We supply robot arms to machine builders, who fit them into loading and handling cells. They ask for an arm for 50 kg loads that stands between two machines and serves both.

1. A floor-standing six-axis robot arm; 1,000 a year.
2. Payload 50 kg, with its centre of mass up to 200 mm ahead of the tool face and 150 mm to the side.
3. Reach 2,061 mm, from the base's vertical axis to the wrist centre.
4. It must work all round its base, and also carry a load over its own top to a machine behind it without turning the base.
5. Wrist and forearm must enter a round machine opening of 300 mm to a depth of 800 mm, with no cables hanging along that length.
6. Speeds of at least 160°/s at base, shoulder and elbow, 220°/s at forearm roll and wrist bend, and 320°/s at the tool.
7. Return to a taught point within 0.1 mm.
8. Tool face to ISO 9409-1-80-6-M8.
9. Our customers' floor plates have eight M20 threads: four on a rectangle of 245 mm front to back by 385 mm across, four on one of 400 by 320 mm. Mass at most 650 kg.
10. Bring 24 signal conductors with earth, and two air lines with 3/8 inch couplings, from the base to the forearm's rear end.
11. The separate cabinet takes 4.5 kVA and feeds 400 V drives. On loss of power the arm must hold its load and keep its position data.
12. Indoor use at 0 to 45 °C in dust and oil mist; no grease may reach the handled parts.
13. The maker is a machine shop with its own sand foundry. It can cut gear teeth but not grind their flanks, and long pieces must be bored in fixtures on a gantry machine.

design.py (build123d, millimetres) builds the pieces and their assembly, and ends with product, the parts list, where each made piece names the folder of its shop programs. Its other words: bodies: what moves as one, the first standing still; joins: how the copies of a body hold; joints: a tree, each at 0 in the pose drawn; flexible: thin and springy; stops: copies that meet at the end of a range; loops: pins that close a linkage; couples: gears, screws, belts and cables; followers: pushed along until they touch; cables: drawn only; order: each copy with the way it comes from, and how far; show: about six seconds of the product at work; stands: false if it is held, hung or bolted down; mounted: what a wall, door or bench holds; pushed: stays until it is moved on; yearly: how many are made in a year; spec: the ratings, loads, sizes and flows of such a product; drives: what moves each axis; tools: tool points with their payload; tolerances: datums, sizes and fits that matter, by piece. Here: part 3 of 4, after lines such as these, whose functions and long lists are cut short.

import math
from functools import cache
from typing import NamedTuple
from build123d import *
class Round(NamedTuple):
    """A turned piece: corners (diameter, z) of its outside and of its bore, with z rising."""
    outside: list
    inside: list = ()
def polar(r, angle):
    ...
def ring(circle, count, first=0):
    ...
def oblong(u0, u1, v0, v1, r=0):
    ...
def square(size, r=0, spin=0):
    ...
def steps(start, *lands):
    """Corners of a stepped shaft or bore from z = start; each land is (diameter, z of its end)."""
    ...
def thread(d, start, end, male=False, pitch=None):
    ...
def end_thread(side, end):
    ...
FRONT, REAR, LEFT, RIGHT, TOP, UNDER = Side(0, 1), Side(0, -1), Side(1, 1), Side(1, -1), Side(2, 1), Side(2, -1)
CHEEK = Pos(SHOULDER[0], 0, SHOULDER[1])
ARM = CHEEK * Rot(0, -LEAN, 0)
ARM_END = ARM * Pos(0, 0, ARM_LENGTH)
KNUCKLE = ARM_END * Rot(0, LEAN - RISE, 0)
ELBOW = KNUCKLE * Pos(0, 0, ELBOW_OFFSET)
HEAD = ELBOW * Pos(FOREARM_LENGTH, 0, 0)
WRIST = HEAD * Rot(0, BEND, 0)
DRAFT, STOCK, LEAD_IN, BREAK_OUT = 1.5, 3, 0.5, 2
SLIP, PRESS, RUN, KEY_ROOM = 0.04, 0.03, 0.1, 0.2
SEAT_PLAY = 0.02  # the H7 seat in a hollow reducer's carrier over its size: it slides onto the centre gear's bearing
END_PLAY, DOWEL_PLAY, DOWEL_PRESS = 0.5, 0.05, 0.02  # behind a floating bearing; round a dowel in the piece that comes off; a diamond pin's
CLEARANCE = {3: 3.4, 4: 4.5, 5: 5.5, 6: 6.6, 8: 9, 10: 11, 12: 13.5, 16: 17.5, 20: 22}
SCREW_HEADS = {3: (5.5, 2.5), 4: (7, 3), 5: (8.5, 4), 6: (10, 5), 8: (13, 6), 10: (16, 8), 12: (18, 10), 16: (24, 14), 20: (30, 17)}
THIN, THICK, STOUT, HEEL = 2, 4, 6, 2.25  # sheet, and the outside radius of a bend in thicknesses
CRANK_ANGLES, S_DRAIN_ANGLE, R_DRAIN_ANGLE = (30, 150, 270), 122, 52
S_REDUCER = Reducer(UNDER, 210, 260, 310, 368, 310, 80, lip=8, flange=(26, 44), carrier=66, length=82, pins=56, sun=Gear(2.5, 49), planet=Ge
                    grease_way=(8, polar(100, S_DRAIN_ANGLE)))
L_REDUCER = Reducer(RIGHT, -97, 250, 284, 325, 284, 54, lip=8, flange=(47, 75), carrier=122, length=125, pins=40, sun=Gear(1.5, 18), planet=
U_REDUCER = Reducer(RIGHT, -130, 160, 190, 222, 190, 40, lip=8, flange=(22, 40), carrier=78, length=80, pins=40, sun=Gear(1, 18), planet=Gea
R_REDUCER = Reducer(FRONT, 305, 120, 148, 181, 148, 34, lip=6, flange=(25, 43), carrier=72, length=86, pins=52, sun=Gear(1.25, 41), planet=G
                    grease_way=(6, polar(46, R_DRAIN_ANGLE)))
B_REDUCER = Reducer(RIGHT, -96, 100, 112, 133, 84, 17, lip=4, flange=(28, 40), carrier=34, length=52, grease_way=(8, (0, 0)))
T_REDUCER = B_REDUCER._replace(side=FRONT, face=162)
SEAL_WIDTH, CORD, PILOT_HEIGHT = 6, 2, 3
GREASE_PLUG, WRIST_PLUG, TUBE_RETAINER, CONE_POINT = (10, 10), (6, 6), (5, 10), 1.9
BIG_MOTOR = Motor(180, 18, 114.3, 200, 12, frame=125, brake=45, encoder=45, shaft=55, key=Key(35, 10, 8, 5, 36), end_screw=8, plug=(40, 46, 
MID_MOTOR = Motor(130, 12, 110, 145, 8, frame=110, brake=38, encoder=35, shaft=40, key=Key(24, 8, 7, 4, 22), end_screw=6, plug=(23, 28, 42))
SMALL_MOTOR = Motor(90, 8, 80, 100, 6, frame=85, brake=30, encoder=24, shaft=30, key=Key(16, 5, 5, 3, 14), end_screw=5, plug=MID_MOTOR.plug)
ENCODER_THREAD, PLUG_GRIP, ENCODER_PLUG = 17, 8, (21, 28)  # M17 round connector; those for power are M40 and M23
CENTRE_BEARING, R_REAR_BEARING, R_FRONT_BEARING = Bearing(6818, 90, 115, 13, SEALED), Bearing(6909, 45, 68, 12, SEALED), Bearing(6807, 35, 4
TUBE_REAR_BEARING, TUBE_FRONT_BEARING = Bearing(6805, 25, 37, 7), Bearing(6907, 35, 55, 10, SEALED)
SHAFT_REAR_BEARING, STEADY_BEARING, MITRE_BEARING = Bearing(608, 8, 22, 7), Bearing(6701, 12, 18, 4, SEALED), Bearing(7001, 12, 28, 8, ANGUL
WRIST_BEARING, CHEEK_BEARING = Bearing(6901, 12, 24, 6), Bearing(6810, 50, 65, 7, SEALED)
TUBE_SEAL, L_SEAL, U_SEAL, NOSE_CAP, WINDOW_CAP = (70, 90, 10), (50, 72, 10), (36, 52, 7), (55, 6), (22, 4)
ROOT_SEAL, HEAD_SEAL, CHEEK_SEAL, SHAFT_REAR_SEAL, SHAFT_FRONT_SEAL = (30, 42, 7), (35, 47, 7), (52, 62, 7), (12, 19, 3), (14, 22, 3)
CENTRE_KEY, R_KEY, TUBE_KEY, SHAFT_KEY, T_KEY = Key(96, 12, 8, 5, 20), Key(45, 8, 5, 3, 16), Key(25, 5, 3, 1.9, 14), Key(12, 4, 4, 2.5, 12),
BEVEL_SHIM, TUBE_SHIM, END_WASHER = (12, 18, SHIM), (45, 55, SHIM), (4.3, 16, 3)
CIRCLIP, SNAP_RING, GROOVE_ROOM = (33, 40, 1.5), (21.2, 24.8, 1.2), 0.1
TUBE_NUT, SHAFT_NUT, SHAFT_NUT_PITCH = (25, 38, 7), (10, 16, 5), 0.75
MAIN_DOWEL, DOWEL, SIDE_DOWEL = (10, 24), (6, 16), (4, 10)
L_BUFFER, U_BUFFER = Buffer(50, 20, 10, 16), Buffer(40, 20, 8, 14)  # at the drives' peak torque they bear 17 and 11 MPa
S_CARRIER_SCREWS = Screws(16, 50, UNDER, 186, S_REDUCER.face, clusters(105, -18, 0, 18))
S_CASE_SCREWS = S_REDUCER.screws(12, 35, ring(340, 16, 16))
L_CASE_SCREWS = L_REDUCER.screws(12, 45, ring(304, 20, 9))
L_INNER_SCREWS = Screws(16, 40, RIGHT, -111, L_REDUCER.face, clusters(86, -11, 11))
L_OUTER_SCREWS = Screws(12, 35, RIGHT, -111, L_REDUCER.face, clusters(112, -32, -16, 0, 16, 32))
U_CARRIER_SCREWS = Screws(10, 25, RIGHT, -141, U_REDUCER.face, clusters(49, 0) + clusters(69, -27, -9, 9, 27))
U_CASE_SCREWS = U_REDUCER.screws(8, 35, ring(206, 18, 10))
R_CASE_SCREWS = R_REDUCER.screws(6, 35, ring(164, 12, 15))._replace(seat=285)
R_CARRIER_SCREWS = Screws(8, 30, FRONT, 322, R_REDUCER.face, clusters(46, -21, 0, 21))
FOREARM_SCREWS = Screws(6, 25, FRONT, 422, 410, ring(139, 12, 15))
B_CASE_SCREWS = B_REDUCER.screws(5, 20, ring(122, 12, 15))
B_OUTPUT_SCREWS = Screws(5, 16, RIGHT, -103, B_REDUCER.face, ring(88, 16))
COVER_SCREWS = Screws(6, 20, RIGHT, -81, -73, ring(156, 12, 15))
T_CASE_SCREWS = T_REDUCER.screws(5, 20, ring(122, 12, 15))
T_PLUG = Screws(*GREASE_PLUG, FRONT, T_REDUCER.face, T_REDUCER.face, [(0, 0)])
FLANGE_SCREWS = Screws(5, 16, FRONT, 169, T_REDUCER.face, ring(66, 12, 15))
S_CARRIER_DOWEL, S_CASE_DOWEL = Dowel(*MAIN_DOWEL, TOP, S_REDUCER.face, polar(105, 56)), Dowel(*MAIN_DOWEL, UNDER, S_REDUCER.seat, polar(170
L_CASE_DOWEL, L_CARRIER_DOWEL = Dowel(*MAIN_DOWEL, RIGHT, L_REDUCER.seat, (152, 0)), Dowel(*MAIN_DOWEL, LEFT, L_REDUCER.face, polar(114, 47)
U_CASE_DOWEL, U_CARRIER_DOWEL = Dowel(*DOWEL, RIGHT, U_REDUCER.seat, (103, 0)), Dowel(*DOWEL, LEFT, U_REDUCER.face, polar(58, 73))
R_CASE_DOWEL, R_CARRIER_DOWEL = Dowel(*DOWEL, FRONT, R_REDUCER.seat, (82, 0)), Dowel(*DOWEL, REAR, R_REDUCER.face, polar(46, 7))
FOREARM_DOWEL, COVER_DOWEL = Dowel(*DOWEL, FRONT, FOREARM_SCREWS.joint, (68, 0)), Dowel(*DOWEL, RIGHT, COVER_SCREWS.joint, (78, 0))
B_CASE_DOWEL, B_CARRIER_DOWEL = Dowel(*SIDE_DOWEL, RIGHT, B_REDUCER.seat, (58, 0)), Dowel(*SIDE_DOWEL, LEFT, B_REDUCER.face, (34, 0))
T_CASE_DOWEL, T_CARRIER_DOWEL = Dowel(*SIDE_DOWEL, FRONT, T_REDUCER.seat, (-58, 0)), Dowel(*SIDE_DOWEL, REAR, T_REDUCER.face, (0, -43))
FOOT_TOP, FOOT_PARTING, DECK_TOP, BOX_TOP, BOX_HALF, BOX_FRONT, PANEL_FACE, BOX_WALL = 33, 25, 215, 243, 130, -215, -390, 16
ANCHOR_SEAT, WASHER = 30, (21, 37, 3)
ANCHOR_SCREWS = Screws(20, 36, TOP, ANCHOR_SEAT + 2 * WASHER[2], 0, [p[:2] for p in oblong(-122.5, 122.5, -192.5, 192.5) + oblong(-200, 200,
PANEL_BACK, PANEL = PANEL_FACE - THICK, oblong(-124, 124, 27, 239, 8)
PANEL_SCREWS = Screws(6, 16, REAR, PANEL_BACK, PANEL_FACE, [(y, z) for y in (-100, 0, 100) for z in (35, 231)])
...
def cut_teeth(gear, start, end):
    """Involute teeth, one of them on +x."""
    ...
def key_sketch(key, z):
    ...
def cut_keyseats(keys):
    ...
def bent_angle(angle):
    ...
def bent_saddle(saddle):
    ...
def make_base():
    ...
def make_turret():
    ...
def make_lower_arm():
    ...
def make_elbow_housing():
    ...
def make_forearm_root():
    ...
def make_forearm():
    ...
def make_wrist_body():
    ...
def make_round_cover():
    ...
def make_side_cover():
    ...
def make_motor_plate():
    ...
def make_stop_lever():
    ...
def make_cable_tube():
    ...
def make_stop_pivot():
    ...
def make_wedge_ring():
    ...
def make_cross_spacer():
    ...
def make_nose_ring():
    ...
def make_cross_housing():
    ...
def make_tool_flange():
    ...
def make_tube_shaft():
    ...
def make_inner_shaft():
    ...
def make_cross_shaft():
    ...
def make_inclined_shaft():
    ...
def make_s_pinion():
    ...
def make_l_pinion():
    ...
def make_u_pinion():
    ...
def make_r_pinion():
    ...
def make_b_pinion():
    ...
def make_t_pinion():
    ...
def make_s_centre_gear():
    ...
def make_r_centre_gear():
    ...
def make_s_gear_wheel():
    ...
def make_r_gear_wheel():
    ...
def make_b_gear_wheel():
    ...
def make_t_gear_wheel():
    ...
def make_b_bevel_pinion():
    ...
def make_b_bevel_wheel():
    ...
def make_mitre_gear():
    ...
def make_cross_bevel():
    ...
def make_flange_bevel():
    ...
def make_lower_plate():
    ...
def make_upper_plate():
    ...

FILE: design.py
def make_loop_bracket():
    return bent_angle(LOOP_BRACKET)


def make_elbow_guard():
    return bent_angle(ELBOW_GUARD)


def make_top_guard():
    return bent_angle(TOP_GUARD)


def make_plug_guard():
    return bent_angle(PLUG_GUARD)


def make_harness_post():
    return bent_angle(POST)


def make_relief_bracket():
    return bent_angle(RELIEF_BRACKET)


def make_harness_clamp():
    return bent_saddle(CLAMP)


def make_battery_strap():
    return bent_saddle(BATTERY_STRAP)


def panel_threads():
    """Each tapped hole of the panel: y, z and size."""
    groups = ((MAIN_SOCKET_SCREWS.about(*MAIN_SOCKET_AT).spots + HATCH_SCREWS.spots, 4), ([PANEL_USER_AT], USER_THREAD), (PANEL_AIR_AT, AIR_THREAD))
    return [(*spot, size) for spots, size in groups for spot in spots]


def battery_cover_threads():
    return [(*spot, screws.size) for screws in (BATTERY_SCREWS, BOARD_SCREWS) for spot in screws.spots]


def make_battery_cover():
    with BuildPart() as cover:
        with BuildSketch():
            with Locations(HATCH_AT):
                RectangleRounded(*BATTERY_COVER, 6)
            with Locations(*HATCH_SCREWS.spots):
                Circle(CLEARANCE[4] / 2, mode=Mode.SUBTRACT)
            for y, z, size in battery_cover_threads():
                with Locations((y, z)):
                    Circle(size / 2, mode=Mode.SUBTRACT)
        extrude(amount=THICK)
    return cover.part


def make_connector_panel():
    with BuildPart() as panel:
        with BuildSketch():
            add(outline(PANEL))
            with Locations(MAIN_SOCKET_AT):
                RectangleRounded(*MAIN_WINDOW, 3, mode=Mode.SUBTRACT)
            with Locations(HATCH_AT):
                RectangleRounded(*HATCH, 3, mode=Mode.SUBTRACT)
            with Locations(*PANEL_SCREWS.spots, *RELIEF_SCREWS.spots):
                Circle(CLEARANCE[6] / 2, mode=Mode.SUBTRACT)
            for y, z, size in panel_threads():
                with Locations((y, z)):
                    Circle(size / 2, mode=Mode.SUBTRACT)
        extrude(amount=THICK)
    return panel.part


def make_pad_cover():
    with BuildPart() as cover:
        with BuildSketch():
            RectangleRounded(*PAD_COVER, 3)
            with Locations(*ring(40, 2, 90)):
                Circle(CLEARANCE[8] / 2, mode=Mode.SUBTRACT)
        extrude(amount=THICK)
    return cover.part


def make_harness_sleeve():
    with BuildPart() as sleeve:
        Cylinder(SLEEVE[0] / 2, SLEEVE[1])
        Hole(HARNESS_D / 2)
    return sleeve.part


def make_battery_board():
    with BuildPart() as board:
        with BuildSketch():
            Rectangle(*BOARD[:2])
            with Locations(*BOARD_HOLES):
                Circle(1.6, mode=Mode.SUBTRACT)
        extrude(amount=BOARD[2])
    return board.part


# ---------------------------------------------------------------- bought parts

@cache
def make_screw(size, length):
    head, socket = SCREW_HEADS[size]
    with BuildPart() as screw:
        spin([(0, -length), (0.4 * size, -length), (size / 2, 0.1 * size - length), (size / 2, 0), (head / 2, 0), (head / 2, 0.9 * size), (head / 2 - 0.1 * size, size), (0, size)])
        prism(ring(socket / math.cos(math.pi / 6), 6), TOP, 0.45 * size, size, Mode.SUBTRACT)
    return screw.part


def make_ring(bore, d, width):
    """A washer or a shim."""
    with BuildPart() as part:
        spin(oblong(bore / 2, d / 2, 0, width))
    return part.part


def raceway(bearing, play=0):
    """Corners (r, z) along the outside of the inner ring, with the groove that the balls run in."""
    land, groove = [(bearing.bore + share * (bearing.d - bearing.bore)) / 2 + play for share in (0.32, 0.18)]
    near, far = 0.3 * bearing.width + play, 0.7 * bearing.width - play
    return [(land, near), (groove, near), (groove, far), (land, far)]


def make_inner_ring(bearing):
    race = raceway(bearing)
    with BuildPart() as part:
        spin([(bearing.bore / 2, 0), (race[0][0], 0), *race, (race[0][0], bearing.width), (bearing.bore / 2, bearing.width)])
    return part.part


def make_outer_ring(bearing):
    """With the balls and their seals, which lie below its faces."""
    race, lip, width = raceway(bearing, RUN / 2), (bearing.bore + 0.72 * (bearing.d - bearing.bore) + RUN) / 2, bearing.width
    with BuildPart() as part:
        spin(oblong(lip, bearing.d / 2, 0, width) + [(lip, width - 0.3), (race[0][0], width - 0.3), *race[::-1], (race[0][0], 0.3), (lip, 0.3)])
    return part.part


def make_lip_seal(bore, d, width):
    with BuildPart() as seal:
        a, b = bore / 2, d / 2
        spin([(a, 0), (b, 0), (b, width), (b - (b - a) / 4, width), (b - (b - a) / 4, width / 3), (a + (b - a) / 3, width / 3), (a + (b - a) / 3, 0.8 * width), (a, 0.8 * width)])
    return seal.part


def make_sealing_cap(d, width):
    with BuildPart() as cap:
        spin([(0, 0), (d / 2, 0), (d / 2, -width), (d / 2 - 2, -width), (d / 2 - 2, -2), (0, -2)])
    return cap.part


def make_pin(d, length):
    with BuildPart() as pin:
        rod(d, TOP, 0, length)
        chamfer(pin.edges().filter_by(GeomType.CIRCLE), d / 10)
    return pin.part


def make_diamond_pin(d, length):
    """Its head bears on two narrow lands across y, and leaves 0.15 or more each way along x to the pilot."""
    land, waist = d / 16, d / 3
    with BuildPart() as pin:
        turn(Round(steps(0, (d + DOWEL_PRESS, length / 2), (d, length))))
        for way in (1, -1):
            prism([(way * x, y) for x, y in ((land, -d / 2), (d, -d / 2), (d, d / 2), (land, d / 2), (waist, 0))][::way], TOP, length / 2, length, Mode.SUBTRACT)
    return pin.part


def make_key(key):
    with BuildPart() as part:
        extrude(key_sketch(key, 0), key.height)
    return part.part


def make_buffer(size):
    with BuildPart() as buffer:
        spin([(0, -size.stud_length), (size.stud / 2, -size.stud_length), (size.stud / 2, 0), (size.d / 2, 0), (size.d / 2, size.height, 3), (0, size.height)])
    return buffer.part


def make_stop_pad():
    with BuildPart() as pad:
        Box(*STOP_PAD, align=(Align.CENTER, Align.CENTER, Align.MIN))
    return pad.part


def make_open_ring(bore, d, width):
    """A circlip or a snap ring."""
    with BuildPart() as part:
        revolve(outline(oblong(bore / 2, d / 2, 0, width), LEFT), Axis.Z, 335)
    return part.part


def make_tube_nut():
    size, d, width = TUBE_NUT
    with BuildPart() as nut:
        spin([(size / 2, 0), (d / 2 - 3, 0), (d / 2, 2), (d / 2, width), (size / 2, width)])
        with PolarLocations(d / 2, 4):
            Box(4, 5, 2 * width, mode=Mode.SUBTRACT)
    return nut.part


def make_shaft_nut():
    size, flats, width = SHAFT_NUT
    with BuildPart() as nut:
        prism(ring(flats / math.cos(math.pi / 6), 6), TOP, 0, width)
        spin([(size / 2, 0), (flats / 2 - RUN, 0), (flats / 2 + 3, width / 2), (flats / 2 - RUN, width), (size / 2, width)], mode=Mode.INTERSECT)
    return nut.part


def make_grease_nipple():
    with BuildPart() as nipple:
        spin([(0, -5), (3, -5), (3, 4), (2.2, 6), (3.25, 8), (2, 10.5), (0, 10.5)])
        prism(ring(9, 6), TOP, 0, 3)
    return nipple.part


def make_set_screw(size, length, point=0):
    point = point or 0.1 * size
    with BuildPart() as screw:
        spin([(0, -length), (size / 2 - point, -length), (size / 2, point - length), (size / 2, 0), (0, 0)])
        prism(ring(0.58 * size, 6), TOP, 0, -0.4 * length, Mode.SUBTRACT)
    return screw.part


def motor_outline(size, corner):
    half = size / 2
    return [p for k in range(4) for p in (tuple(Vector(half, way * (half - corner)).rotate(Axis.Z, 90 * k))[:2] for way in (-1, 1))]


def power_socket(motor):
    return Pos(motor.square / 2 + motor.plug[1] / 2 + 2, 0, motor.flange + motor.plug[1] + 6)


def encoder_socket(motor):
    return FRONT.place(0.36 * motor.square + 4, 0, motor.frame + motor.brake + motor.encoder / 2)


@cache
def make_motor_stator(motor):
    size, socket, (plug_thread, plug, _) = motor.square, power_socket(motor).position, motor.plug
    with BuildPart() as stator:
        prism(square(size, 0.13 * size), TOP, 0, motor.flange)
        prism(motor_outline(size - 4, 0.31 * size), TOP, motor.flange, motor.frame)
        prism(motor_outline(size, 0.33 * size), TOP, motor.frame - 14, motor.frame)
        rod(motor.pilot - SLIP, TOP, 0, -PILOT_HEIGHT)
        with Locations(socket - Vector(2, 0, plug / 2 - 1)):
            Box(plug + 4, plug + 4, plug - 2)
        rod(plug_thread, TOP, socket.Z, socket.Z + PLUG_GRIP, [(socket.X, 0)])
        rod(CLEARANCE[motor.screw], TOP, 0, motor.flange, ring(motor.circle, 4, 45), Mode.SUBTRACT)
        rod(motor.key.d + RUN, TOP, -PILOT_HEIGHT, motor.frame, mode=Mode.SUBTRACT)
        rod(0.56 * size + 1, TOP, motor.flange, motor.frame - 12, mode=Mode.SUBTRACT)
    return stator.part


@cache
def make_motor_rotor(motor):
    with BuildPart() as rotor:
        rod(motor.key.d, TOP, -motor.shaft, motor.frame + motor.brake + 10)
        rod(0.56 * motor.square, TOP, motor.flange + RUN, motor.frame - 12 - RUN)
        rod(0.6 * motor.square, TOP, motor.frame + 8, motor.frame + 12)  # brake disc
        rod(0.4 * motor.square, TOP, motor.frame + motor.brake + 8, motor.frame + motor.brake + 10)  # code disc
        extrude(key_sketch(motor.key, -9 - motor.key.length / 2), motor.key.height)
        rod(motor.end_screw, TOP, -motor.shaft, 3 * motor.end_screw - motor.shaft, mode=Mode.SUBTRACT)
    return rotor.part


@cache
def make_motor_brake(motor):
    end = motor.frame + motor.brake
    with BuildPart() as brake:
        prism(motor_outline(motor.square - 2, 0.32 * motor.square), TOP, motor.frame, end)
        chamfer(edges_at(brake, TOP, end), 3)
        rod(motor.key.d + 2, TOP, motor.frame, end, mode=Mode.SUBTRACT)
        rod(0.6 * motor.square + 2, TOP, motor.frame + 7.7, motor.frame + 12.3, mode=Mode.SUBTRACT)
    return brake.part


@cache
def make_motor_encoder(motor):
    start, socket = motor.frame + motor.brake, encoder_socket(motor).position
    with BuildPart() as encoder:
        spin([(0, start + 14), (0.25 * motor.square, start + 14), (0.25 * motor.square, start), (0.36 * motor.square, start), (0.36 * motor.square, start + motor.encoder, 3), (0, start + motor.encoder)])
        rod(ENCODER_PLUG[0], FRONT, 0.3 * motor.square, socket.X, [(0, socket.Z)])
        rod(ENCODER_THREAD, FRONT, socket.X, socket.X + PLUG_GRIP, [(0, socket.Z)])
    return encoder.part


def make_plug(size, d, length):
    with BuildPart() as plug:
        spin([(size / 2, 0), (d / 2, 0), (d / 2, 14), (d / 2 - 2, 15), (d / 2 - 2, length - 8), (d / 4, length), (0, length), (0, PLUG_GRIP + 2), (size / 2, PLUG_GRIP + 2)])
    return plug.part


def make_cable_bush():
    with BuildPart() as bush:
        spin(CABLE_BUSH)
    return bush.part


def make_main_socket():
    with BuildPart() as socket:
        length, width, height = MAIN_SOCKET
        prism(oblong(-length / 2, length / 2, -width / 2, width / 2, 4), TOP, 0, 5)
        prism(oblong(-59, 59, -20, 20, 5), TOP, 5, height)
        prism(oblong(-55, 55, -17, 17, 3), TOP, -20, 0)
        prism(oblong(-55, 55, -17, 17, 3), TOP, height - 10, height, Mode.SUBTRACT)
        rod(CLEARANCE[4], TOP, 0, 5, MAIN_SOCKET_SCREWS.spots, Mode.SUBTRACT)
    return socket.part


def make_fitting(size, bore):
    """A panel socket or an air coupling: thread, hexagon and spigot."""
    with BuildPart() as fitting:
        rod(size, TOP, -10, 0)
        prism(ring(size + 8, 6, 30), TOP, 0, 4)
        rod(size - 2, TOP, 4, 10)
        rod(bore, TOP, 2, 10, mode=Mode.SUBTRACT)
    return fitting.part


def make_lock_nut(size):
    with BuildPart() as nut:
        prism(ring(1.2 * size / math.cos(math.pi / 6), 6), TOP, 0, -LOCK_NUT)
        rod(size, TOP, 0, -LOCK_NUT, mode=Mode.SUBTRACT)
    return nut.part


def make_earth_lug():
    with BuildPart() as lug:
        prism(oblong(-LUG_BARREL[0] - 3, 6, -6, 6, 5), TOP, 0, 1)
        rod(5.5, TOP, 1, LUG_BARREL[1], [(-LUG_BARREL[0], 0)])
        rod(6.4, TOP, 0, 1, mode=Mode.SUBTRACT)
    return lug.part


def make_spacer():
    with BuildPart() as spacer:
        prism(ring(6.3, 6), TOP, 0, SPACER)
        rod(3, TOP, 0, -THICK)
        rod(3, TOP, SPACER - 6, SPACER, mode=Mode.SUBTRACT)
    return spacer.part


def make_battery():
    with BuildPart() as battery:
        prism(oblong(-BATTERY[0] / 2, BATTERY[0] / 2, 0, BATTERY[2], 7), LEFT, -BATTERY[1] / 2, BATTERY[1] / 2)
    return battery.part


def main_bearing(unit, play):
    """Corners (r, depth) along the line between a reducer's carrier and its case. Between the two rows, pin ring and cycloid discs reach in to the cranks."""
    r, collar = unit.output_d / 2 - SLIP / 2 + play, (unit.body_d - unit.output_d) / 6
    start, end, discs = unit.lip + SEAL_WIDTH + 4 - play, unit.carrier - 6 + play, []
    if unit.sun:
        (cam, near), (_, far) = crank_profile(unit, -play)[3:5]
        reach = unit.sun.r + unit.planet.r + cam + 1 + 2 * play
        discs = [(r + collar, near), (reach, near), (reach, far), (r + collar, far)]
    return [(r, start), (r + collar, start), *discs, (r + collar, end), (r, end)]


def seal_size(unit):
    return unit.output_d - SLIP, (unit.output_d + unit.body_d) / 2, SEAL_WIDTH


def crank_spots(unit):
    return [polar(unit.sun.r + unit.planet.r, angle) for angle in CRANK_ANGLES]


def crank_profile(unit, play=0):
    """Corners (r, depth) of a crankshaft, from its gear into the carrier."""
    r, middle = unit.output_d / 18 + play, round(0.68 * unit.carrier)
    start, end = (unit.gears[1], unit.carrier - 6 + play) if unit.gears[0] < middle else (10 - play, unit.gears[0])
    return [(0, start), (r, start), (r, middle - 8 - play), (r + 3, middle - 8 - play), (r + 3, middle + 8 + play), (r, middle + 8 + play), (r, end), (0, end)]


def make_reducer_case(unit, screws, dowel):
    (start, end), body, pilot, seal = unit.flange, unit.body_d / 2, (unit.pilot_d - SLIP) / 2, seal_size(unit)[1] / 2
    bearing = main_bearing(unit, RUN / 2)
    r, groove = bearing[0][0], unit.pilot_d / 2 - 0.8 * CORD
    back = [(r, unit.length)] if unit.sun else [(r, unit.carrier + 0.5), (unit.bore / 2 + RUN / 2, unit.carrier + 0.5), (unit.bore / 2 + RUN / 2, unit.length)]
    corners = [(seal, unit.lip), (seal, unit.lip + SEAL_WIDTH), (r, unit.lip + SEAL_WIDTH), *bearing, *back, (pilot - 1, unit.length), (pilot, unit.length - 1),
               (pilot, end + 6.8), (groove, end + 6.8), (groove, end + 4), (pilot, end + 4), (pilot, end), (unit.flange_d / 2, end), (unit.flange_d / 2, start), (body, start), (body, unit.lip)]
    with BuildPart() as case:
        spin([(r, unit.level(depth)) for r, depth in corners], unit.side)
        rod(CLEARANCE[screws.size], unit.side, unit.level(start), unit.seat, screws.spots, Mode.SUBTRACT)
        machine([dowel.loose()])
    return case.part


def make_reducer_carrier(unit, dowel, *screws, bearing=None):
    line, side = main_bearing(unit, 0), unit.side
    r, bore = line[0][0], unit.bore / 2
    if bearing:
        seat, floor = (bearing.d + SEAT_PLAY) / 2, unit.carrier - bearing.width
        mouth = [(seat + LEAD_IN, unit.carrier), (seat, unit.carrier - LEAD_IN)]
        inside = [*mouth, (seat, floor), (bearing.d / 2 - 3, floor), (bearing.d / 2 - 3, floor - 1), (bore, floor - 1), (bore, 0)]
    else:
        inside = [(bore, unit.carrier), (bore, 0)] if unit.sun else [(unit.bore + RUN, unit.carrier), (unit.bore + RUN, 20 - RUN), (0, 20 - RUN), (0, 0)]
    with BuildPart() as carrier:
        spin([(r, unit.level(depth)) for r, depth in [(r - LEAD_IN, 0), (r, LEAD_IN), *line, (r, unit.carrier), *inside]], side)
        if unit.sun:
            rod(unit.planet.tip + 2, side, unit.level(unit.gears[0] - 4 * (not bearing) - 1), unit.level(unit.gears[1] + 1), crank_spots(unit), Mode.SUBTRACT)
            for spot in crank_spots(unit):
                spin([(r, unit.level(depth)) for r, depth in crank_profile(unit, RUN / 2)], side, spot, Mode.SUBTRACT)
        if unit.grease_way:
            rod(unit.grease_way[0], side, unit.face, unit.level(unit.carrier), unit.grease_way[1:], Mode.SUBTRACT)
        machine([dowel.loose(), *[s.tapped("output threads") for s in screws]])
    return carrier.part


def make_reducer_crank(unit):
    with BuildPart() as crank:
        rod(unit.planet.tip, TOP, -unit.gears[1], -unit.gears[0])
        cut_teeth(unit.planet, -unit.gears[1], -unit.gears[0])
        spin([(r, -depth) for r, depth in crank_profile(unit)])
    return crank.part


def input_keys(shoulder, end):
    return [(SHAFT_KEY, -(shoulder + end) / 2)]


def make_reducer_input(unit, shoulder, end):
    """The eccentric shaft of a wrist reducer, with a keyed and tapped end between two depths."""
    with BuildPart() as shaft:
        turn(Round(steps(-end, (BEVEL_SEAT, -shoulder), (unit.bore, -unit.carrier - 0.4), (2 * unit.bore, -20))))
        cut_keyseats(input_keys(shoulder, end))
        machine([end_thread(UNDER, -end)])
    return shaft.part


def make_reducer_o_ring(unit):
    with BuildPart() as o_ring:
        Torus(unit.pilot_d / 2 - 0.3 * CORD, CORD / 2)
    return o_ring.part


# ---------------------------------------------------------------- where the gears stand

def meshed(gear, turned, other, toward):
    """The angle of a tooth of the other gear, which lies in the direction toward from a gear with a tooth at the angle turned."""
    return toward + 180 + 180 / other.teeth + (toward - turned) * gear.teeth / other.teeth


def mate(place, bevel, other, way):
    """The place of the other bevel gear on the same apex; way points from that gear to the apex."""
    first = Plane(place)
    off = (first.z_dir * way.dot(first.z_dir) - way).get_signed_angle(first.x_dir, first.z_dir)
    facing = Plane(first.origin, way * way.dot(first.z_dir) - first.z_dir, way)
    return facing.location * Rot(0, 0, (180 - off * bevel.gear.teeth) / other.gear.teeth)


def crank_places(unit):
    return [unit.side.place(unit.face, *spot, meshed(unit.sun, 0, unit.planet, angle)) for spot, angle in zip(crank_spots(unit), CRANK_ANGLES)]


def seal_place(unit):
    return unit.side.back.place(unit.level(unit.lip))


def o_ring_place(unit):
    return unit.side.place(unit.level(unit.flange[1] + 5.4))


def along(frame, side):
    return side._replace(frame=frame * side.frame).way


def sheet_place(origin, along_bend, up):
    return Plane(origin, along_bend, up).location


SPINE = ELBOW * FRONT.place(0)
S_MOTOR = TOP.place(S_MOTOR_FACE, *S_MOTOR_AT, S_MOTOR_ANGLE - 90)
S_ROTOR = TOP.place(S_MOTOR_FACE, *S_MOTOR_AT, meshed(S_WHEEL_GEAR, 0, S_PINION_GEAR, S_MOTOR_ANGLE))
L_MOTOR, L_ROTOR = CHEEK * LEFT.place(L_MOTOR_FACE, spin=180), ARM * LEFT.place(L_MOTOR_FACE)
U_MOTOR, U_ROTOR = KNUCKLE * LEFT.place(U_MOTOR_FACE, spin=-SLANT), ARM_END * LEFT.place(U_MOTOR_FACE)
R_MOTOR, B_MOTOR, T_MOTOR = WRIST_MOTORS = [ELBOW * REAR.place(WRIST_MOTOR_FACE, *at, plugs) for at, plugs in zip(WRIST_MOTORS_AT, (0, 90, 0))]
R_ROTOR, B_ROTOR, T_ROTOR = WRIST_ROTORS = [ELBOW * REAR.place(WRIST_MOTOR_FACE, *at, meshed(wheel, 0, WRIST_PINION_GEAR, angle))
                                            for at, wheel, angle in zip(WRIST_MOTORS_AT, (R_WHEEL_GEAR, B_WHEEL_GEAR, T_WHEEL_GEAR), WRIST_MOTOR_ANGLES)]
MOTORS = list(zip((S_MOTOR, L_MOTOR, U_MOTOR, *WRIST_MOTORS), (BIG_MOTOR, BIG_MOTOR, MID_MOTOR, *[SMALL_MOTOR] * 3)))
MAIN_ENCODERS, WRIST_ENCODERS = [S_MOTOR * Rot(0, 0, 180), L_MOTOR], [R_MOTOR, B_MOTOR * Rot(0, 0, -30), T_MOTOR]
POWER_PLUGS = [place * power_socket(motor) for place, motor in MOTORS]
ENCODER_PLUGS = [place * encoder_socket(motor) for place, (_, motor) in zip((*MAIN_ENCODERS, U_MOTOR, *WRIST_ENCODERS), MOTORS)]
APEX = HEAD * FRONT.place(0)
B_INPUT = mate(APEX, B_BEVEL_PINION, B_BEVEL_WHEEL, LEFT.way)
CROSS_MITRE = mate(APEX, MITRE_GEAR, MITRE_GEAR, RIGHT.way)
CROSS = CROSS_MITRE * Rot(180, 0, 0)
INCLINED_TOP = mate(CROSS * Pos(0, 0, CROSS_APEX), CROSS_BEVEL, CROSS_BEVEL, along(WRIST, INCLINED.back))
SLOPE = INCLINED_TOP * Rot(180, 0, 0)
T_INPUT = mate(SLOPE * Pos(0, 0, APEX_SPAN), FLANGE_BEVEL, FLANGE_BEVEL, along(WRIST, FRONT))
CROSS_BEVELS, FLANGE_BEVELS = [CROSS * Pos(0, 0, CROSS_APEX), INCLINED_TOP], [SLOPE * Pos(0, 0, APEX_SPAN), T_INPUT]
B_SHAFT, T_SHAFT = B_INPUT * UNDER.place(B_REDUCER.face), T_INPUT * Pos(0, 0, T_REDUCER.face - FLANGE_APEX)
KEYED = [(SPINE, INNER_KEYS[1:]), (CROSS_MITRE, CROSS_KEYS), (SLOPE, INCLINED_KEYS), (B_SHAFT, input_keys(*B_INPUT_END)), (T_SHAFT, input_keys(*T_INPUT_END))]
SHIMMED = [(APEX, MITRE_GEAR), (B_INPUT, B_BEVEL_WHEEL), *[(place, CROSS_BEVEL) for place in CROSS_BEVELS], (FLANGE_BEVELS[0], FLANGE_BEVEL)]
SHIM_PLACES = [place * UNDER.place(-bevel.back) for place, bevel in SHIMMED] + [T_INPUT * TOP.place(FLANGE_BEVEL.toe), CROSS * UNDER.place(CROSS_BEARINGS_AT[0])]
BEVEL_ENDS = [place * TOP.place(bevel.toe) for place, bevel in SHIMMED[1:]] + [T_INPUT * UNDER.place(-FLANGE_BEVEL.back)]
RETAINER_PLACES = [HEAD * side.place(side.sign * HEAD_R, RETAINER_AT) for side in (TOP, UNDER)]
MAIN_DOWELS = [(Location(), S_CARRIER_DOWEL, "Base"), (Location(), S_CASE_DOWEL, "Turret"), (CHEEK, L_CASE_DOWEL, "Turret"), (ARM, L_CARRIER_DOWEL, "Lower arm")]
LINK_DOWELS = [(ARM_END, U_CARRIER_DOWEL, "Lower arm"), (KNUCKLE, U_CASE_DOWEL, "Elbow housing"), (ELBOW, R_CASE_DOWEL, "Elbow housing"),
               (ELBOW, R_CARRIER_DOWEL, "Forearm root"), (ELBOW, FOREARM_DOWEL, "Forearm root"), (WRIST, COVER_DOWEL, "Wrist body")]
WRIST_DOWELS = [(HEAD, B_CASE_DOWEL, "Forearm"), (WRIST, B_CARRIER_DOWEL, "Round cover"), (WRIST, T_CASE_DOWEL, "Wrist body"), (WRIST, T_CARRIER_DOWEL, "Tool flange")]
CLAMP_PLACES = [RIGHT.place(POST_EDGE - STOUT, *POST_CLAMP, POST_TURN), TOP.place(BRACKET_SEAT + STOUT, *LOOP_CLAMP, -90),
                *[ARM * RIGHT.place(ARM_PAD - THIN, *at) for at in ARM_CLAMPS], ELBOW * SLANTED_LEFT.place(GUARD_EDGE + STOUT, *GUARD_CLAMP, 180 + GUARD_TURN),
                UNDER.place(RELIEF_SEAT, PANEL_FACE + RELIEF_REACH, 0, 90)]
SHEET_CLAMPS = CLAMP_PLACES[:2] + CLAMP_PLACES[4:]
LOOP_PLACE, GUARD_PLACE, PLUG_GUARD_PLACE = TIE_PLACES = [Pos(0, LOOP_EDGE, BRACKET_SEAT), ELBOW * SLANT_FRAME * sheet_place((GUARD_SCREWS.seat, GUARD_EDGE, 0), (0, 0, 1), (-1, 0, 0)),
                                                          ELBOW * SLANT_FRAME * sheet_place((PLUG_GUARD_EDGE, NECK_END, 0), (0, 0, -1), (0, 1, 0))]
TOP_GUARD_PLACE = ELBOW * sheet_place((0, TOP_GUARD_SCREWS.seat, TOP_GUARD_EDGE), (1, 0, 0), (0, 1, 0))
USER_PLACES = [REAR.place(PANEL_BACK, *PANEL_USER_AT), TOP_GUARD_PLACE * RIGHT.place(0, *TOP_FITTINGS[0][:2])]
AIR_PLACES = [REAR.place(PANEL_BACK, *at) for at in PANEL_AIR_AT] + [TOP_GUARD_PLACE * RIGHT.place(0, x, y) for x, y, _ in TOP_FITTINGS[1:]]
EARTH_LUG = UNDER.place(EARTH_SCREW.joint, *EARTH_SCREW.spots[0])
GREASE_OUTLETS = [ARM * RIGHT.place(*L_PLUG), ARM * RIGHT.place(*U_PLUG), WRIST * RIGHT.place(ROUND_COVER[0][1]), S_DRAIN.place(*S_PLUG), ELBOW * R_DRAIN.place(*R_PLUG),
                  WRIST * T_PLUG.places()[0], WRIST * INCLINED.back.place(DRIVER_PORT[0][1])]
WRIST_PORTS = [ELBOW * TOP.place(*HEAD_PLUG), WRIST * UNDER.place(*HOOD_PLUG)]


def screwed(screws, frame=Location()):
    return [frame * place * make_screw(screws.size, screws.length) for place in screws.places()]


def pinned(dowels):
    return [frame * dowel.place() * make_diamond_pin(dowel.d, dowel.length) for frame, dowel, _ in dowels]


if __name__ == "__main__":
    cross_bevel, flange_bevel, harness_clamp, harness_sleeve, pad_cover = make_cross_bevel(), make_flange_bevel(), make_harness_clamp(), make_harness_sleeve(), make_pad_cover()
    s_crank, l_crank, u_crank, r_crank = map(make_reducer_crank, (S_REDUCER, L_REDUCER, U_REDUCER, R_REDUCER))
    assembly = Compound(children=[
        Location() * make_base(),  # Base-1
        *screwed(ANCHOR_SCREWS),  # Anchor bolt
        *[Pos(*spot, ANCHOR_SEAT + k * WASHER[2]) * make_ring(*WASHER) for k in (0, 1) for spot in ANCHOR_SCREWS.spots],  # Anchor washer
        Location() * make_cable_tube(),  # Cable tube-1
        *[side.place(end) * make_cable_bush() for side, end in zip((UNDER, TOP), TUBE_ENDS)],  # Cable bush
        Pos(*LEVER_AT, LEVER_SEAT + RUN) * make_stop_lever(),  # Stop lever-1
        Pos(*LEVER_AT, LEVER_SEAT) * make_stop_pivot(),  # Stop pivot-1
        *[stop.place(0, STOP_PAD_AT, LEVER_SEAT + LEVER_THICK / 2) * make_stop_pad() for stop in LEVER_STOPS],  # Stop pad
        FRONT.place(PANEL_BACK) * make_connector_panel(),  # Connector panel-1
        *screwed(PANEL_SCREWS),  # Panel screw
        REAR.place(PANEL_BACK, *MAIN_SOCKET_AT) * make_main_socket(),  # Main socket-1
        *screwed(MAIN_SOCKET_SCREWS.about(*MAIN_SOCKET_AT)),  # Socket screw
        *[place * make_fitting(USER_THREAD, 19) for place in USER_PLACES],  # User socket
        *[place * make_fitting(AIR_THREAD, 15) for place in AIR_PLACES],  # Air coupling
        *[place * Pos(0, 0, -THICK) * make_lock_nut(USER_THREAD) for place in USER_PLACES],  # Socket nut
        *[place * Pos(0, 0, -THICK) * make_lock_nut(AIR_THREAD) for place in AIR_PLACES],  # Coupling nut
        sheet_place((PANEL_FACE, 0, RELIEF_SEAT), (0, -1, 0), (0, 0, 1)) * make_relief_bracket(),  # Relief bracket-1

        *screwed(RELIEF_SCREWS),  # Relief screw
        EARTH_LUG * make_earth_lug(),  # Earth lug-1
        *screwed(EARTH_SCREW),  # Earth screw
        FRONT.place(HATCH_SCREWS.seat) * make_battery_cover(),  # Battery cover-1
        *screwed(HATCH_SCREWS),  # Hatch screw
        *[FRONT.place(PANEL_BACK, *spot) * make_spacer() for spot in BOARD_SCREWS.spots],  # Board spacer
        FRONT.place(BOARD_SCREWS.joint, *BOARD_AT) * make_battery_board(),  # Battery board-1
        *screwed(BOARD_SCREWS),  # Board screw
        FRONT.place(PANEL_BACK, *BATTERY_AT) * make_battery(),  # Encoder battery-1
        FRONT.place(PANEL_BACK, *BATTERY_AT) * make_battery_strap(),  # Battery strap-1
        *screwed(BATTERY_SCREWS),  # Strap screw

        Location() * make_reducer_carrier(S_REDUCER, S_CARRIER_DOWEL, S_CARRIER_SCREWS, bearing=CENTRE_BEARING),  # S reducer carrier-1
        Location() * make_reducer_case(S_REDUCER, S_CASE_SCREWS, S_CASE_DOWEL),  # S reducer case-1
        *[place * s_crank for place in crank_places(S_REDUCER)],  # S reducer crank
        seal_place(S_REDUCER) * make_lip_seal(*seal_size(S_REDUCER)),  # S reducer seal-1
        o_ring_place(S_REDUCER) * make_reducer_o_ring(S_REDUCER),  # S reducer O ring-1
        *screwed(S_CARRIER_SCREWS),  # S carrier screw
        *screwed(S_CASE_SCREWS),  # S case screw
        Location() * make_turret(),  # Turret-1
        Location() * make_s_centre_gear(),  # S centre gear-1
        Location() * make_s_gear_wheel(),  # S gear wheel-1
        *[Pos(0, 0, z) * make_key(key) for key, z in S_CENTRE_KEYS],  # S key
        *[Pos(0, 0, z) * make_inner_ring(CENTRE_BEARING) for z in CENTRE_BEARINGS_AT],  # Centre bearing inner
        *[Pos(0, 0, z) * make_outer_ring(CENTRE_BEARING) for z in CENTRE_BEARINGS_AT],  # Centre bearing outer
        UNDER.place(TUBE_SEAL_AT) * make_lip_seal(*TUBE_SEAL),  # Tube lip seal-1
        *[place * make_motor_stator(BIG_MOTOR) for place in (S_MOTOR, L_MOTOR)],  # Main motor stator
        *[place * make_motor_rotor(BIG_MOTOR) for place in (S_ROTOR, L_ROTOR)],  # Main motor rotor
        *[place * make_motor_brake(BIG_MOTOR) for place in (S_MOTOR, L_MOTOR)],  # Main motor brake
        *[place * make_motor_encoder(BIG_MOTOR) for place in MAIN_ENCODERS],  # Main motor encoder
        *screwed(S_MOTOR_SCREWS),  # S motor screw
        S_ROTOR * make_s_pinion(),  # S pinion-1
        *screwed(S_PINION_SCREW, S_ROTOR),  # S pinion screw
        *[s.side.place(s.joint, x, PAD_MIDDLE) * pad_cover for s in PAD_SCREWS for x in (-PAD_X, PAD_X)],  # Pad cover
        *[screw for s in PAD_SCREWS for screw in screwed(s)],  # Pad screw

        CHEEK * make_reducer_case(L_REDUCER, L_CASE_SCREWS, L_CASE_DOWEL),  # L reducer case-1
        ARM * make_reducer_carrier(L_REDUCER, L_CARRIER_DOWEL, L_INNER_SCREWS, L_OUTER_SCREWS),  # L reducer carrier-1
        *[ARM * place * l_crank for place in crank_places(L_REDUCER)],  # L reducer crank
        CHEEK * seal_place(L_REDUCER) * make_lip_seal(*seal_size(L_REDUCER)),  # L reducer seal-1
        CHEEK * o_ring_place(L_REDUCER) * make_reducer_o_ring(L_REDUCER),  # L reducer O ring-1
        *screwed(L_CASE_SCREWS, CHEEK),  # L case screw
        *screwed(L_INNER_SCREWS, ARM),  # L inner screw
        *screwed(L_OUTER_SCREWS, ARM),  # L outer screw
        *screwed(L_MOTOR_SCREWS),  # L motor screw
        L_ROTOR * make_l_pinion(),  # L pinion-1
        *screwed(L_PINION_SCREW, L_ROTOR),  # L pinion screw
        CHEEK * RIGHT.place(L_SEAL_AT) * make_lip_seal(*L_SEAL),  # L lip seal-1
        ARM * make_lower_arm(),  # Lower arm-1
        *[side.place(seat, *spot) * make_buffer(L_BUFFER) for side, seat, spot in L_STOPS],  # Buffer

        KNUCKLE * make_reducer_case(U_REDUCER, U_CASE_SCREWS, U_CASE_DOWEL),  # U reducer case-1
        ARM_END * make_reducer_carrier(U_REDUCER, U_CARRIER_DOWEL, U_CARRIER_SCREWS),  # U reducer carrier-1
        *[ARM_END * place * u_crank for place in crank_places(U_REDUCER)],  # U reducer crank
        KNUCKLE * seal_place(U_REDUCER) * make_lip_seal(*seal_size(U_REDUCER)),  # U reducer seal-1
        KNUCKLE * o_ring_place(U_REDUCER) * make_reducer_o_ring(U_REDUCER),  # U reducer O ring-1
        *screwed(U_CASE_SCREWS, KNUCKLE),  # U case screw
        *screwed(U_CARRIER_SCREWS, ARM_END),  # U carrier screw
        U_MOTOR * make_motor_stator(MID_MOTOR),  # U motor stator-1
        U_ROTOR * make_motor_rotor(MID_MOTOR),  # U motor rotor-1
        U_MOTOR * make_motor_brake(MID_MOTOR),  # U motor brake-1
        U_MOTOR * make_motor_encoder(MID_MOTOR),  # U motor encoder-1
        *screwed(U_MOTOR_SCREWS, ELBOW),  # U motor screw
        U_ROTOR * make_u_pinion(),  # U pinion-1
        *screwed(U_PINION_SCREW, U_ROTOR),  # U pinion screw
        KNUCKLE * RIGHT.place(U_SEAL_AT) * make_lip_seal(*U_SEAL),  # U lip seal-1
        ELBOW * make_elbow_housing(),  # Elbow housing-1
        *[ELBOW * side.place(seat, *spot) * make_buffer(U_BUFFER) for side, seat, spot in U_STOPS],  # Elbow buffer

        ELBOW * make_motor_plate(),  # Motor plate-1
        *screwed(MOTOR_PLATE_SCREWS, ELBOW),  # Motor plate screw
        *[ELBOW * FRONT.place(CASE_BACK - DOWEL[1] / 2, *spot) * make_pin(*DOWEL) for spot in MOTOR_PLATE_DOWELS],  # Motor plate dowel
        *[place * make_motor_stator(SMALL_MOTOR) for place in WRIST_MOTORS],  # Wrist motor stator
        *[place * make_motor_rotor(SMALL_MOTOR) for place in WRIST_ROTORS],  # Wrist motor rotor
        *[place * make_motor_brake(SMALL_MOTOR) for place in WRIST_MOTORS],  # Wrist motor brake
        *[place * make_motor_encoder(SMALL_MOTOR) for place in WRIST_ENCODERS],  # Wrist motor encoder
        *screwed(WRIST_MOTOR_SCREWS, ELBOW),  # Wrist motor screw
        R_ROTOR * make_r_pinion(),  # R pinion-1
        B_ROTOR * make_b_pinion(),  # B pinion-1
        T_ROTOR * make_t_pinion(),  # T pinion-1
        *[screw for place in WRIST_ROTORS for screw in screwed(WRIST_PINION_SCREW, place)],  # Wrist pinion screw
        SPINE * make_r_centre_gear(),  # R centre gear-1
        SPINE * make_r_gear_wheel(),  # R gear wheel-1
        *[SPINE * Pos(0, 0, z) * make_key(key) for key, z in R_CENTRE_KEYS],  # R key
        SPINE * Pos(0, 0, R_REAR_AT) * make_inner_ring(R_REAR_BEARING),  # R rear bearing inner-1
        SPINE * Pos(0, 0, R_REAR_AT) * make_outer_ring(R_REAR_BEARING),  # R rear bearing outer-1
        SPINE * Pos(0, 0, R_FRONT_AT) * make_inner_ring(R_FRONT_BEARING),  # R front bearing inner-1
        SPINE * Pos(0, 0, R_FRONT_AT) * make_outer_ring(R_FRONT_BEARING),  # R front bearing outer-1
        ELBOW * make_reducer_case(R_REDUCER, R_CASE_SCREWS, R_CASE_DOWEL),  # R reducer case-1
        ELBOW * make_reducer_carrier(R_REDUCER, R_CARRIER_DOWEL, R_CARRIER_SCREWS, bearing=R_FRONT_BEARING),  # R reducer carrier-1
        *[ELBOW * place * r_crank for place in crank_places(R_REDUCER)],  # R reducer crank
        ELBOW * seal_place(R_REDUCER) * make_lip_seal(*seal_size(R_REDUCER)),  # R reducer seal-1
        ELBOW * o_ring_place(R_REDUCER) * make_reducer_o_ring(R_REDUCER),  # R reducer O ring-1
        SPINE * make_nose_ring(),  # Nose ring-1
        *screwed(R_CASE_SCREWS, ELBOW),  # R case screw
        ELBOW * make_forearm_root(),  # Forearm root-1
        ELBOW * REAR.place(ROOT_SEAL_AT) * make_lip_seal(*ROOT_SEAL),  # Root lip seal-1
        *screwed(R_CARRIER_SCREWS, ELBOW),  # R carrier screw
        ELBOW * make_forearm(),  # Forearm-1
        *screwed(FOREARM_SCREWS, ELBOW),  # Forearm screw
        SPINE * Pos(0, 0, NOSE) * make_sealing_cap(*NOSE_CAP),  # Nose cap-1

        SPINE * make_tube_shaft(),  # Tube shaft-1
        APEX * Pos(0, 0, HEAD_SEAL_AT) * make_lip_seal(*HEAD_SEAL),  # Head lip seal-1
        SPINE * make_b_gear_wheel(),  # B gear wheel-1
        SPINE * UNDER.place(B_WHEEL.keyway[0]) * make_tube_nut(),  # Tube nut-1
        *[SPINE * Pos((key.d - TUBE_KEY.d) / 2, 0, z) * make_key(TUBE_KEY) for key, z in TUBE_KEYS],  # Tube key
        SPINE * Pos(0, 0, TUBE_REAR_AT) * make_inner_ring(TUBE_REAR_BEARING),  # Tube rear bearing inner-1
        SPINE * Pos(0, 0, TUBE_REAR_AT) * make_outer_ring(TUBE_REAR_BEARING),  # Tube rear bearing outer-1
        APEX * Pos(0, 0, TUBE_FRONT_AT) * make_inner_ring(TUBE_FRONT_BEARING),  # Tube front bearing inner-1
        APEX * Pos(0, 0, TUBE_FRONT_AT) * make_outer_ring(TUBE_FRONT_BEARING),  # Tube front bearing outer-1
        APEX * UNDER.place(TUBE_FRONT_AT) * make_open_ring(*CIRCLIP),  # Circlip-1
        APEX * UNDER.place(TUBE_FRONT_AT) * make_ring(*TUBE_SHIM),  # Tube shim-1
        APEX * make_wedge_ring(),  # Wedge ring-1
        *[place * make_set_screw(*TUBE_RETAINER, CONE_POINT) for place in RETAINER_PLACES],  # Tube retainer screw
        APEX * make_b_bevel_pinion(),  # B bevel pinion-1
        B_INPUT * make_b_bevel_wheel(),  # B bevel wheel-1
        B_SHAFT * make_reducer_input(B_REDUCER, *B_INPUT_END),  # B reducer input-1
        HEAD * make_reducer_case(B_REDUCER, B_CASE_SCREWS, B_CASE_DOWEL),  # B reducer case-1
        WRIST * make_reducer_carrier(B_REDUCER, B_CARRIER_DOWEL, B_OUTPUT_SCREWS),  # B reducer carrier-1
        HEAD * seal_place(B_REDUCER) * make_lip_seal(*seal_size(B_REDUCER)),  # B reducer seal-1
        HEAD * o_ring_place(B_REDUCER) * make_reducer_o_ring(B_REDUCER),  # B reducer O ring-1
        *screwed(B_CASE_SCREWS, HEAD),  # B case screw
        WRIST * make_wrist_body(),  # Wrist body-1
        WRIST * make_round_cover(),  # Round cover-1
        *screwed(B_OUTPUT_SCREWS, WRIST),  # B output screw
        *screwed(COVER_SCREWS, WRIST),  # Round cover screw

        SPINE * make_inner_shaft(),  # Inner shaft-1
        SPINE * make_t_gear_wheel(),  # T gear wheel-1
        SPINE * UNDER.place(T_WHEEL.keyway[0]) * make_shaft_nut(),  # Shaft nut-1
        *[SPINE * Pos(0, 0, z) * make_key(key) for key, z in INNER_KEYS[:1]],  # T key
        *[frame * Pos(0, 0, z) * make_key(key) for frame, keys in KEYED for key, z in keys],  # Shaft key
        SPINE * UNDER.place(TUBE_SHAFT.inside[1][1]) * make_lip_seal(*SHAFT_REAR_SEAL),  # Shaft rear seal-1
        SPINE * TOP.place(TUBE_SHAFT.inside[-2][1]) * make_lip_seal(*SHAFT_FRONT_SEAL),  # Shaft front seal-1
        SPINE * Pos(0, 0, STEADY_AT) * make_inner_ring(STEADY_BEARING),  # Steady bearing inner-1
        SPINE * Pos(0, 0, STEADY_AT) * make_outer_ring(STEADY_BEARING),  # Steady bearing outer-1
        SPINE * Pos(0, 0, SHAFT_REAR_AT) * make_inner_ring(SHAFT_REAR_BEARING),  # Shaft rear bearing inner-1
        SPINE * Pos(0, 0, SHAFT_REAR_AT) * make_outer_ring(SHAFT_REAR_BEARING),  # Shaft rear bearing outer-1
        *[APEX * Pos(0, 0, z) * make_inner_ring(MITRE_BEARING) for z in SHAFT_FRONT_AT],  # Shaft front bearing inner
        *[APEX * Pos(0, 0, z) * make_outer_ring(MITRE_BEARING) for z in SHAFT_FRONT_AT],  # Shaft front bearing outer
        APEX * make_mitre_gear(),  # Mitre gear-1
        *screwed(MITRE_SCREW, APEX),  # Mitre screw
        CROSS_MITRE * make_cross_shaft(),  # Cross shaft-1
        CROSS * make_cross_spacer(),  # Cross spacer-1
        HEAD * LEFT.place(FORK[1]) * make_lip_seal(*CHEEK_SEAL),  # Cheek lip seal-1
        HEAD * LEFT.place(0) * make_cross_housing(),  # Cross housing-1
        *screwed(CROSS_SCREWS, HEAD),  # Cross housing screw
        HEAD * LEFT.place(CHEEK_BEARING_AT) * make_inner_ring(CHEEK_BEARING),  # Cheek bearing inner-1
        HEAD * LEFT.place(CHEEK_BEARING_AT) * make_outer_ring(CHEEK_BEARING),  # Cheek bearing outer-1
        *[CROSS * Pos(0, 0, z) * make_inner_ring(MITRE_BEARING) for z in CROSS_BEARINGS_AT],  # Cross bearing inner
        *[CROSS * Pos(0, 0, z) * make_outer_ring(MITRE_BEARING) for z in CROSS_BEARINGS_AT],  # Cross bearing outer
        *[place * cross_bevel for place in CROSS_BEVELS],  # Cross bevel
        SLOPE * make_inclined_shaft(),  # Inclined shaft-1
        *[SLOPE * Pos(0, 0, z) * make_inner_ring(WRIST_BEARING) for z in INCLINED_BEARINGS_AT],  # Inclined bearing inner
        *[SLOPE * Pos(0, 0, z) * make_outer_ring(WRIST_BEARING) for z in INCLINED_BEARINGS_AT],  # Inclined bearing outer
        *[place * flange_bevel for place in FLANGE_BEVELS],  # Flange bevel
        SLOPE * Pos(0, 0, SNAP_RING_AT) * make_open_ring(*SNAP_RING),  # Snap ring-1
        *[place * make_ring(*BEVEL_SHIM) for place in SHIM_PLACES],  # Bevel shim
        *[place * make_ring(*END_WASHER) for place in BEVEL_ENDS],  # End washer
        *[screw for place in BEVEL_ENDS for screw in screwed(BEVEL_SCREW, place)],  # Bevel screw
        WRIST * make_side_cover(),  # Side cover-1
        *screwed(SIDE_SCREWS, WRIST),  # Side cover screw
        *[WRIST * LEFT.place(SIDE_FACE - SIDE_DOWEL[1] / 2, *spot) * make_pin(*SIDE_DOWEL) for spot in SIDE_DOWELS],  # Side cover dowel
        WRIST * LEFT.place(HOOD_ROWS[-1][0], *WINDOW_AT) * make_sealing_cap(*WINDOW_CAP),  # Window cap-1
        T_SHAFT * make_reducer_input(T_REDUCER, *T_INPUT_END),  # T reducer input-1
        WRIST * make_reducer_case(T_REDUCER, T_CASE_SCREWS, T_CASE_DOWEL),  # T reducer case-1
        WRIST * make_reducer_carrier(T_REDUCER, T_CARRIER_DOWEL, FLANGE_SCREWS, T_PLUG),  # T reducer carrier-1
        WRIST * seal_place(T_REDUCER) * make_lip_seal(*seal_size(T_REDUCER)),  # T reducer seal-1
        WRIST * o_ring_place(T_REDUCER) * make_reducer_o_ring(T_REDUCER),  # T reducer O ring-1
        *screwed(T_CASE_SCREWS, WRIST),  # T case screw
        WRIST * FRONT.place(0) * make_tool_flange(),  # Tool flange-1
        *screwed(FLANGE_SCREWS, WRIST),  # Flange screw

        *pinned(MAIN_DOWELS),  # Main dowel
        *pinned(LINK_DOWELS),  # Link dowel
        *pinned(WRIST_DOWELS),  # Wrist dowel
        *[place * make_grease_nipple() for place in (TOP.place(*S_NIPPLE), LEFT.place(*L_NIPPLE), ELBOW * TOP.place(*R_NIPPLE), ELBOW * LEFT.place(*U_NIPPLE))],  # Grease nipple
        *[place * make_set_screw(*GREASE_PLUG) for place in GREASE_OUTLETS],  # Grease plug
        *[place * make_set_screw(*WRIST_PLUG) for place in WRIST_PORTS],  # Wrist plug
        sheet_place((0, POST_EDGE, BRACKET_SEAT), (-1, 0, 0), (0, 0, 1)) * make_harness_post(),  # Harness post-1
        LOOP_PLACE * make_loop_bracket(),  # Loop bracket-1
        *screwed(BRACKET_SCREWS),  # Bracket screw
        ARM * sheet_place((LOWER_PLATE_EDGE, ARM_PAD - THIN, 0), (0, 0, 1), (0, 1, 0)) * make_lower_plate(),  # Lower plate-1
        ARM * sheet_place((UPPER_PLATE_EDGE, ARM_PAD - THIN, 0), (0, 0, 1), (0, 1, 0)) * make_upper_plate(),  # Upper plate-1
        *screwed(PLATE_SCREWS, ARM),  # Plate screw
        *[place * Pos(0, 0, CLAMP.crown) * Rot(90, 0, 0) * harness_sleeve for place in CLAMP_PLACES],  # Harness sleeve
        *[place * harness_clamp for place in CLAMP_PLACES],  # Harness clamp
        *[screw for place in SHEET_CLAMPS for screw in screwed(SHEET_CLAMP_SCREWS, place)],  # Clamp screw
        *screwed(ARM_CLAMP_SCREWS, ARM),  # Arm clamp screw
        GUARD_PLACE * make_elbow_guard(),  # Elbow guard-1
        *screwed(GUARD_SCREWS, ELBOW),  # Elbow guard screw
        TOP_GUARD_PLACE * make_top_guard(),  # Top guard-1
        *screwed(TOP_GUARD_SCREWS, ELBOW),  # Top guard screw
        PLUG_GUARD_PLACE * make_plug_guard(),  # Plug guard-1
        *screwed(PLUG_GUARD_SCREWS, ELBOW),  # Plug guard screw
        *[screw for screws, place in zip(TIE_SCREWS, TIE_PLACES) for screw in screwed(screws, place)],  # Tie screw
        *[place * make_plug(*BIG_MOTOR.plug) for place in POWER_PLUGS[:2]],  # Main power plug
        *[place * make_plug(*MID_MOTOR.plug) for place in POWER_PLUGS[2:]],  # Power plug
        *[place * make_plug(ENCODER_THREAD, *ENCODER_PLUG) for place in ENCODER_PLUGS],  # Encoder plug
    ])


# ---------------------------------------------------------------- the product

BLUE, BLACK, YELLOW_ZINC = "#0874dc paint", "#17171a paint", "brass"
GEAR_STEEL, SHAFT_STEEL, SHEET_STEEL, ALLOY = "case-hardening steel 16MnCr5", "alloy steel 42CrMo4", "mild steel S235", "aluminium A356"
MADE = [
    ("cast iron", BLUE, ["Base"]),
    ("ductile iron", BLUE, ["Turret", "Lower arm"]),
    (ALLOY, BLUE, ["Elbow housing", "Forearm root", "Forearm", "Wrist body", "Round cover", "Side cover"]),
    ("aluminium 6061-T6", BLUE, ["Motor plate", "Nose ring"]),
    (GEAR_STEEL, "steel", ["S pinion", "L pinion", "U pinion", "R pinion", "B pinion", "T pinion", "S centre gear", "R centre gear", "S gear wheel", "R gear wheel", "B gear wheel", "T gear wheel",
                           "B bevel pinion", "B bevel wheel", "Mitre gear", "Cross shaft", "Cross bevel", "Flange bevel"]),
    (SHAFT_STEEL, "steel", ["Tube shaft", "Inner shaft", "Inclined shaft", "Wedge ring"]),
    ("steel C45", "steel", ["Cross housing", "Cross spacer", "Cable tube"]),
    ("steel C45", YELLOW_ZINC, ["Tool flange"]),
    ("steel C45", BLUE, ["Stop lever", "Stop pivot"]),
    (SHEET_STEEL, YELLOW_ZINC, ["Pad cover"]),
    (SHEET_STEEL, BLUE, ["Connector panel", "Battery cover"]),
    (SHEET_STEEL, BLACK, ["Harness post", "Loop bracket", "Relief bracket", "Lower plate", "Upper plate", "Elbow guard", "Top guard", "Plug guard"]),
    ("steel DC01", "zinc steel", ["Harness clamp", "Battery strap"]),
    ("rubber NBR", "black rubber", ["Harness sleeve"]),
    ("FR4", "green plastic", ["Battery board"]),
]
DARK, BRIGHT = "blackened steel", "zinc steel"

# Screws, nuts and plugs go in with thread locker, which also seals the plugs and the heads of the pinion screws; the earth screw goes in dry
SCREWS = {
    "Anchor bolt": (ANCHOR_SCREWS, DARK), "Panel screw": (PANEL_SCREWS, BRIGHT), "Socket screw": (MAIN_SOCKET_SCREWS, BRIGHT), "Board screw": (BOARD_SCREWS, BRIGHT), "Strap screw": (BATTERY_SCREWS, BRIGHT),
    "Relief screw": (RELIEF_SCREWS, BRIGHT), "Earth screw": (EARTH_SCREW, BRIGHT), "Hatch screw": (HATCH_SCREWS, BRIGHT),
    "S carrier screw": (S_CARRIER_SCREWS, DARK), "S case screw": (S_CASE_SCREWS, BLUE), "S motor screw": (S_MOTOR_SCREWS, DARK), "S pinion screw": (S_PINION_SCREW, DARK), "Pad screw": (PAD_SCREWS[0], BRIGHT),
    "L case screw": (L_CASE_SCREWS, DARK), "L inner screw": (L_INNER_SCREWS, BLUE), "L outer screw": (L_OUTER_SCREWS, BLUE), "L motor screw": (L_MOTOR_SCREWS, DARK), "L pinion screw": (L_PINION_SCREW, DARK),
    "U case screw": (U_CASE_SCREWS, DARK), "U carrier screw": (U_CARRIER_SCREWS, BLUE), "U motor screw": (U_MOTOR_SCREWS, DARK), "U pinion screw": (U_PINION_SCREW, DARK),
    "Motor plate screw": (MOTOR_PLATE_SCREWS, BLUE), "Wrist motor screw": (WRIST_MOTOR_SCREWS, DARK), "Wrist pinion screw": (WRIST_PINION_SCREW, DARK),
    "R case screw": (R_CASE_SCREWS, BLUE), "R carrier screw": (R_CARRIER_SCREWS, DARK), "Forearm screw": (FOREARM_SCREWS, BLUE),
    "B case screw": (B_CASE_SCREWS, DARK), "B output screw": (B_OUTPUT_SCREWS, BLUE), "Round cover screw": (COVER_SCREWS, BLUE), "Cross housing screw": (CROSS_SCREWS, DARK),
    "Side cover screw": (SIDE_SCREWS, BLUE), "T case screw": (T_CASE_SCREWS, BLUE), "Flange screw": (FLANGE_SCREWS, DARK), "Bevel screw": (BEVEL_SCREW, DARK), "Mitre screw": (MITRE_SCREW, DARK),
    "Bracket screw": (BRACKET_SCREWS, BRIGHT), "Plate screw": (PLATE_SCREWS, DARK), "Clamp screw": (SHEET_CLAMP_SCREWS, BRIGHT), "Arm clamp screw": (ARM_CLAMP_SCREWS, BRIGHT),
    "Elbow guard screw": (GUARD_SCREWS, DARK), "Top guard screw": (TOP_GUARD_SCREWS, BRIGHT), "Plug guard screw": (PLUG_GUARD_SCREWS, BRIGHT), "Tie screw": (TIE_SCREWS[0], BRIGHT),
}
BEARINGS = {
    "Centre bearing": CENTRE_BEARING, "R rear bearing": R_REAR_BEARING, "R front bearing": R_FRONT_BEARING, "Tube rear bearing": TUBE_REAR_BEARING, "Tube front bearing": TUBE_FRONT_BEARING,
    "Shaft rear bearing": SHAFT_REAR_BEARING, "Steady bearing": STEADY_BEARING, "Shaft front bearing": MITRE_BEARING, "Cheek bearing": CHEEK_BEARING, "Cross bearing": MITRE_BEARING, "Inclined bearing": WRIST_BEARING,
}
KEYS = {"S key": CENTRE_KEY, "R key": R_KEY, "Tube key": TUBE_KEY, "Shaft key": SHAFT_KEY, "T key": T_KEY}
DOWELS = {"Main dowel": MAIN_DOWELS, "Link dowel": LINK_DOWELS, "Wrist dowel": WRIST_DOWELS}
PINS = {"Main dowel": MAIN_DOWEL, "Link dowel": DOWEL, "Wrist dowel": SIDE_DOWEL, "Motor plate dowel": DOWEL, "Side cover dowel": SIDE_DOWEL}
SEALS = {"Tube lip seal": TUBE_SEAL, "L lip seal": L_SEAL, "U lip seal": U_SEAL, "Root lip seal": ROOT_SEAL, "Head lip seal": HEAD_SEAL, "Cheek lip seal": CHEEK_SEAL}
NUT_THREADS = {"Tube shaft": TUBE_THREAD, "Inner shaft": INNER_THREAD}
POWER_PLUG_NAMES = [f"Main power plug-{k}" for k in (1, 2)] + [f"Power plug-{k}" for k in (1, 2, 3, 4)]


def bought(name, material, finish, grams=None, *threads):
    return {"bought": name, "material": material, "finish": finish, **({"grams": grams} if grams else {}), **({"threads": threads} if threads else {})}


def motor_pieces(name, motor, rating, kg):
    title, power, encoder = f"AC servomotor {rating}, with 24 V holding brake, absolute encoder and shaft seal", power_socket(motor).position, encoder_socket(motor).position
    return {
        f"{name} stator": bought(title, "steel", BLACK, 580 * kg, thread(motor.plug[0], power + TOP.way * PLUG_GRIP, power, male=True)),
        f"{name} rotor": bought(title, "steel", "steel", 250 * kg, thread(motor.end_screw, TOP.at(-motor.shaft), TOP.at(3 * motor.end_screw - motor.shaft))),
        f"{name} brake": bought(title, "steel", BLACK, 150 * kg),
        f"{name} encoder": bought(title, "aluminium", BLACK, 20 * kg, thread(ENCODER_THREAD, encoder + FRONT.way * PLUG_GRIP, encoder, male=True)),
    }
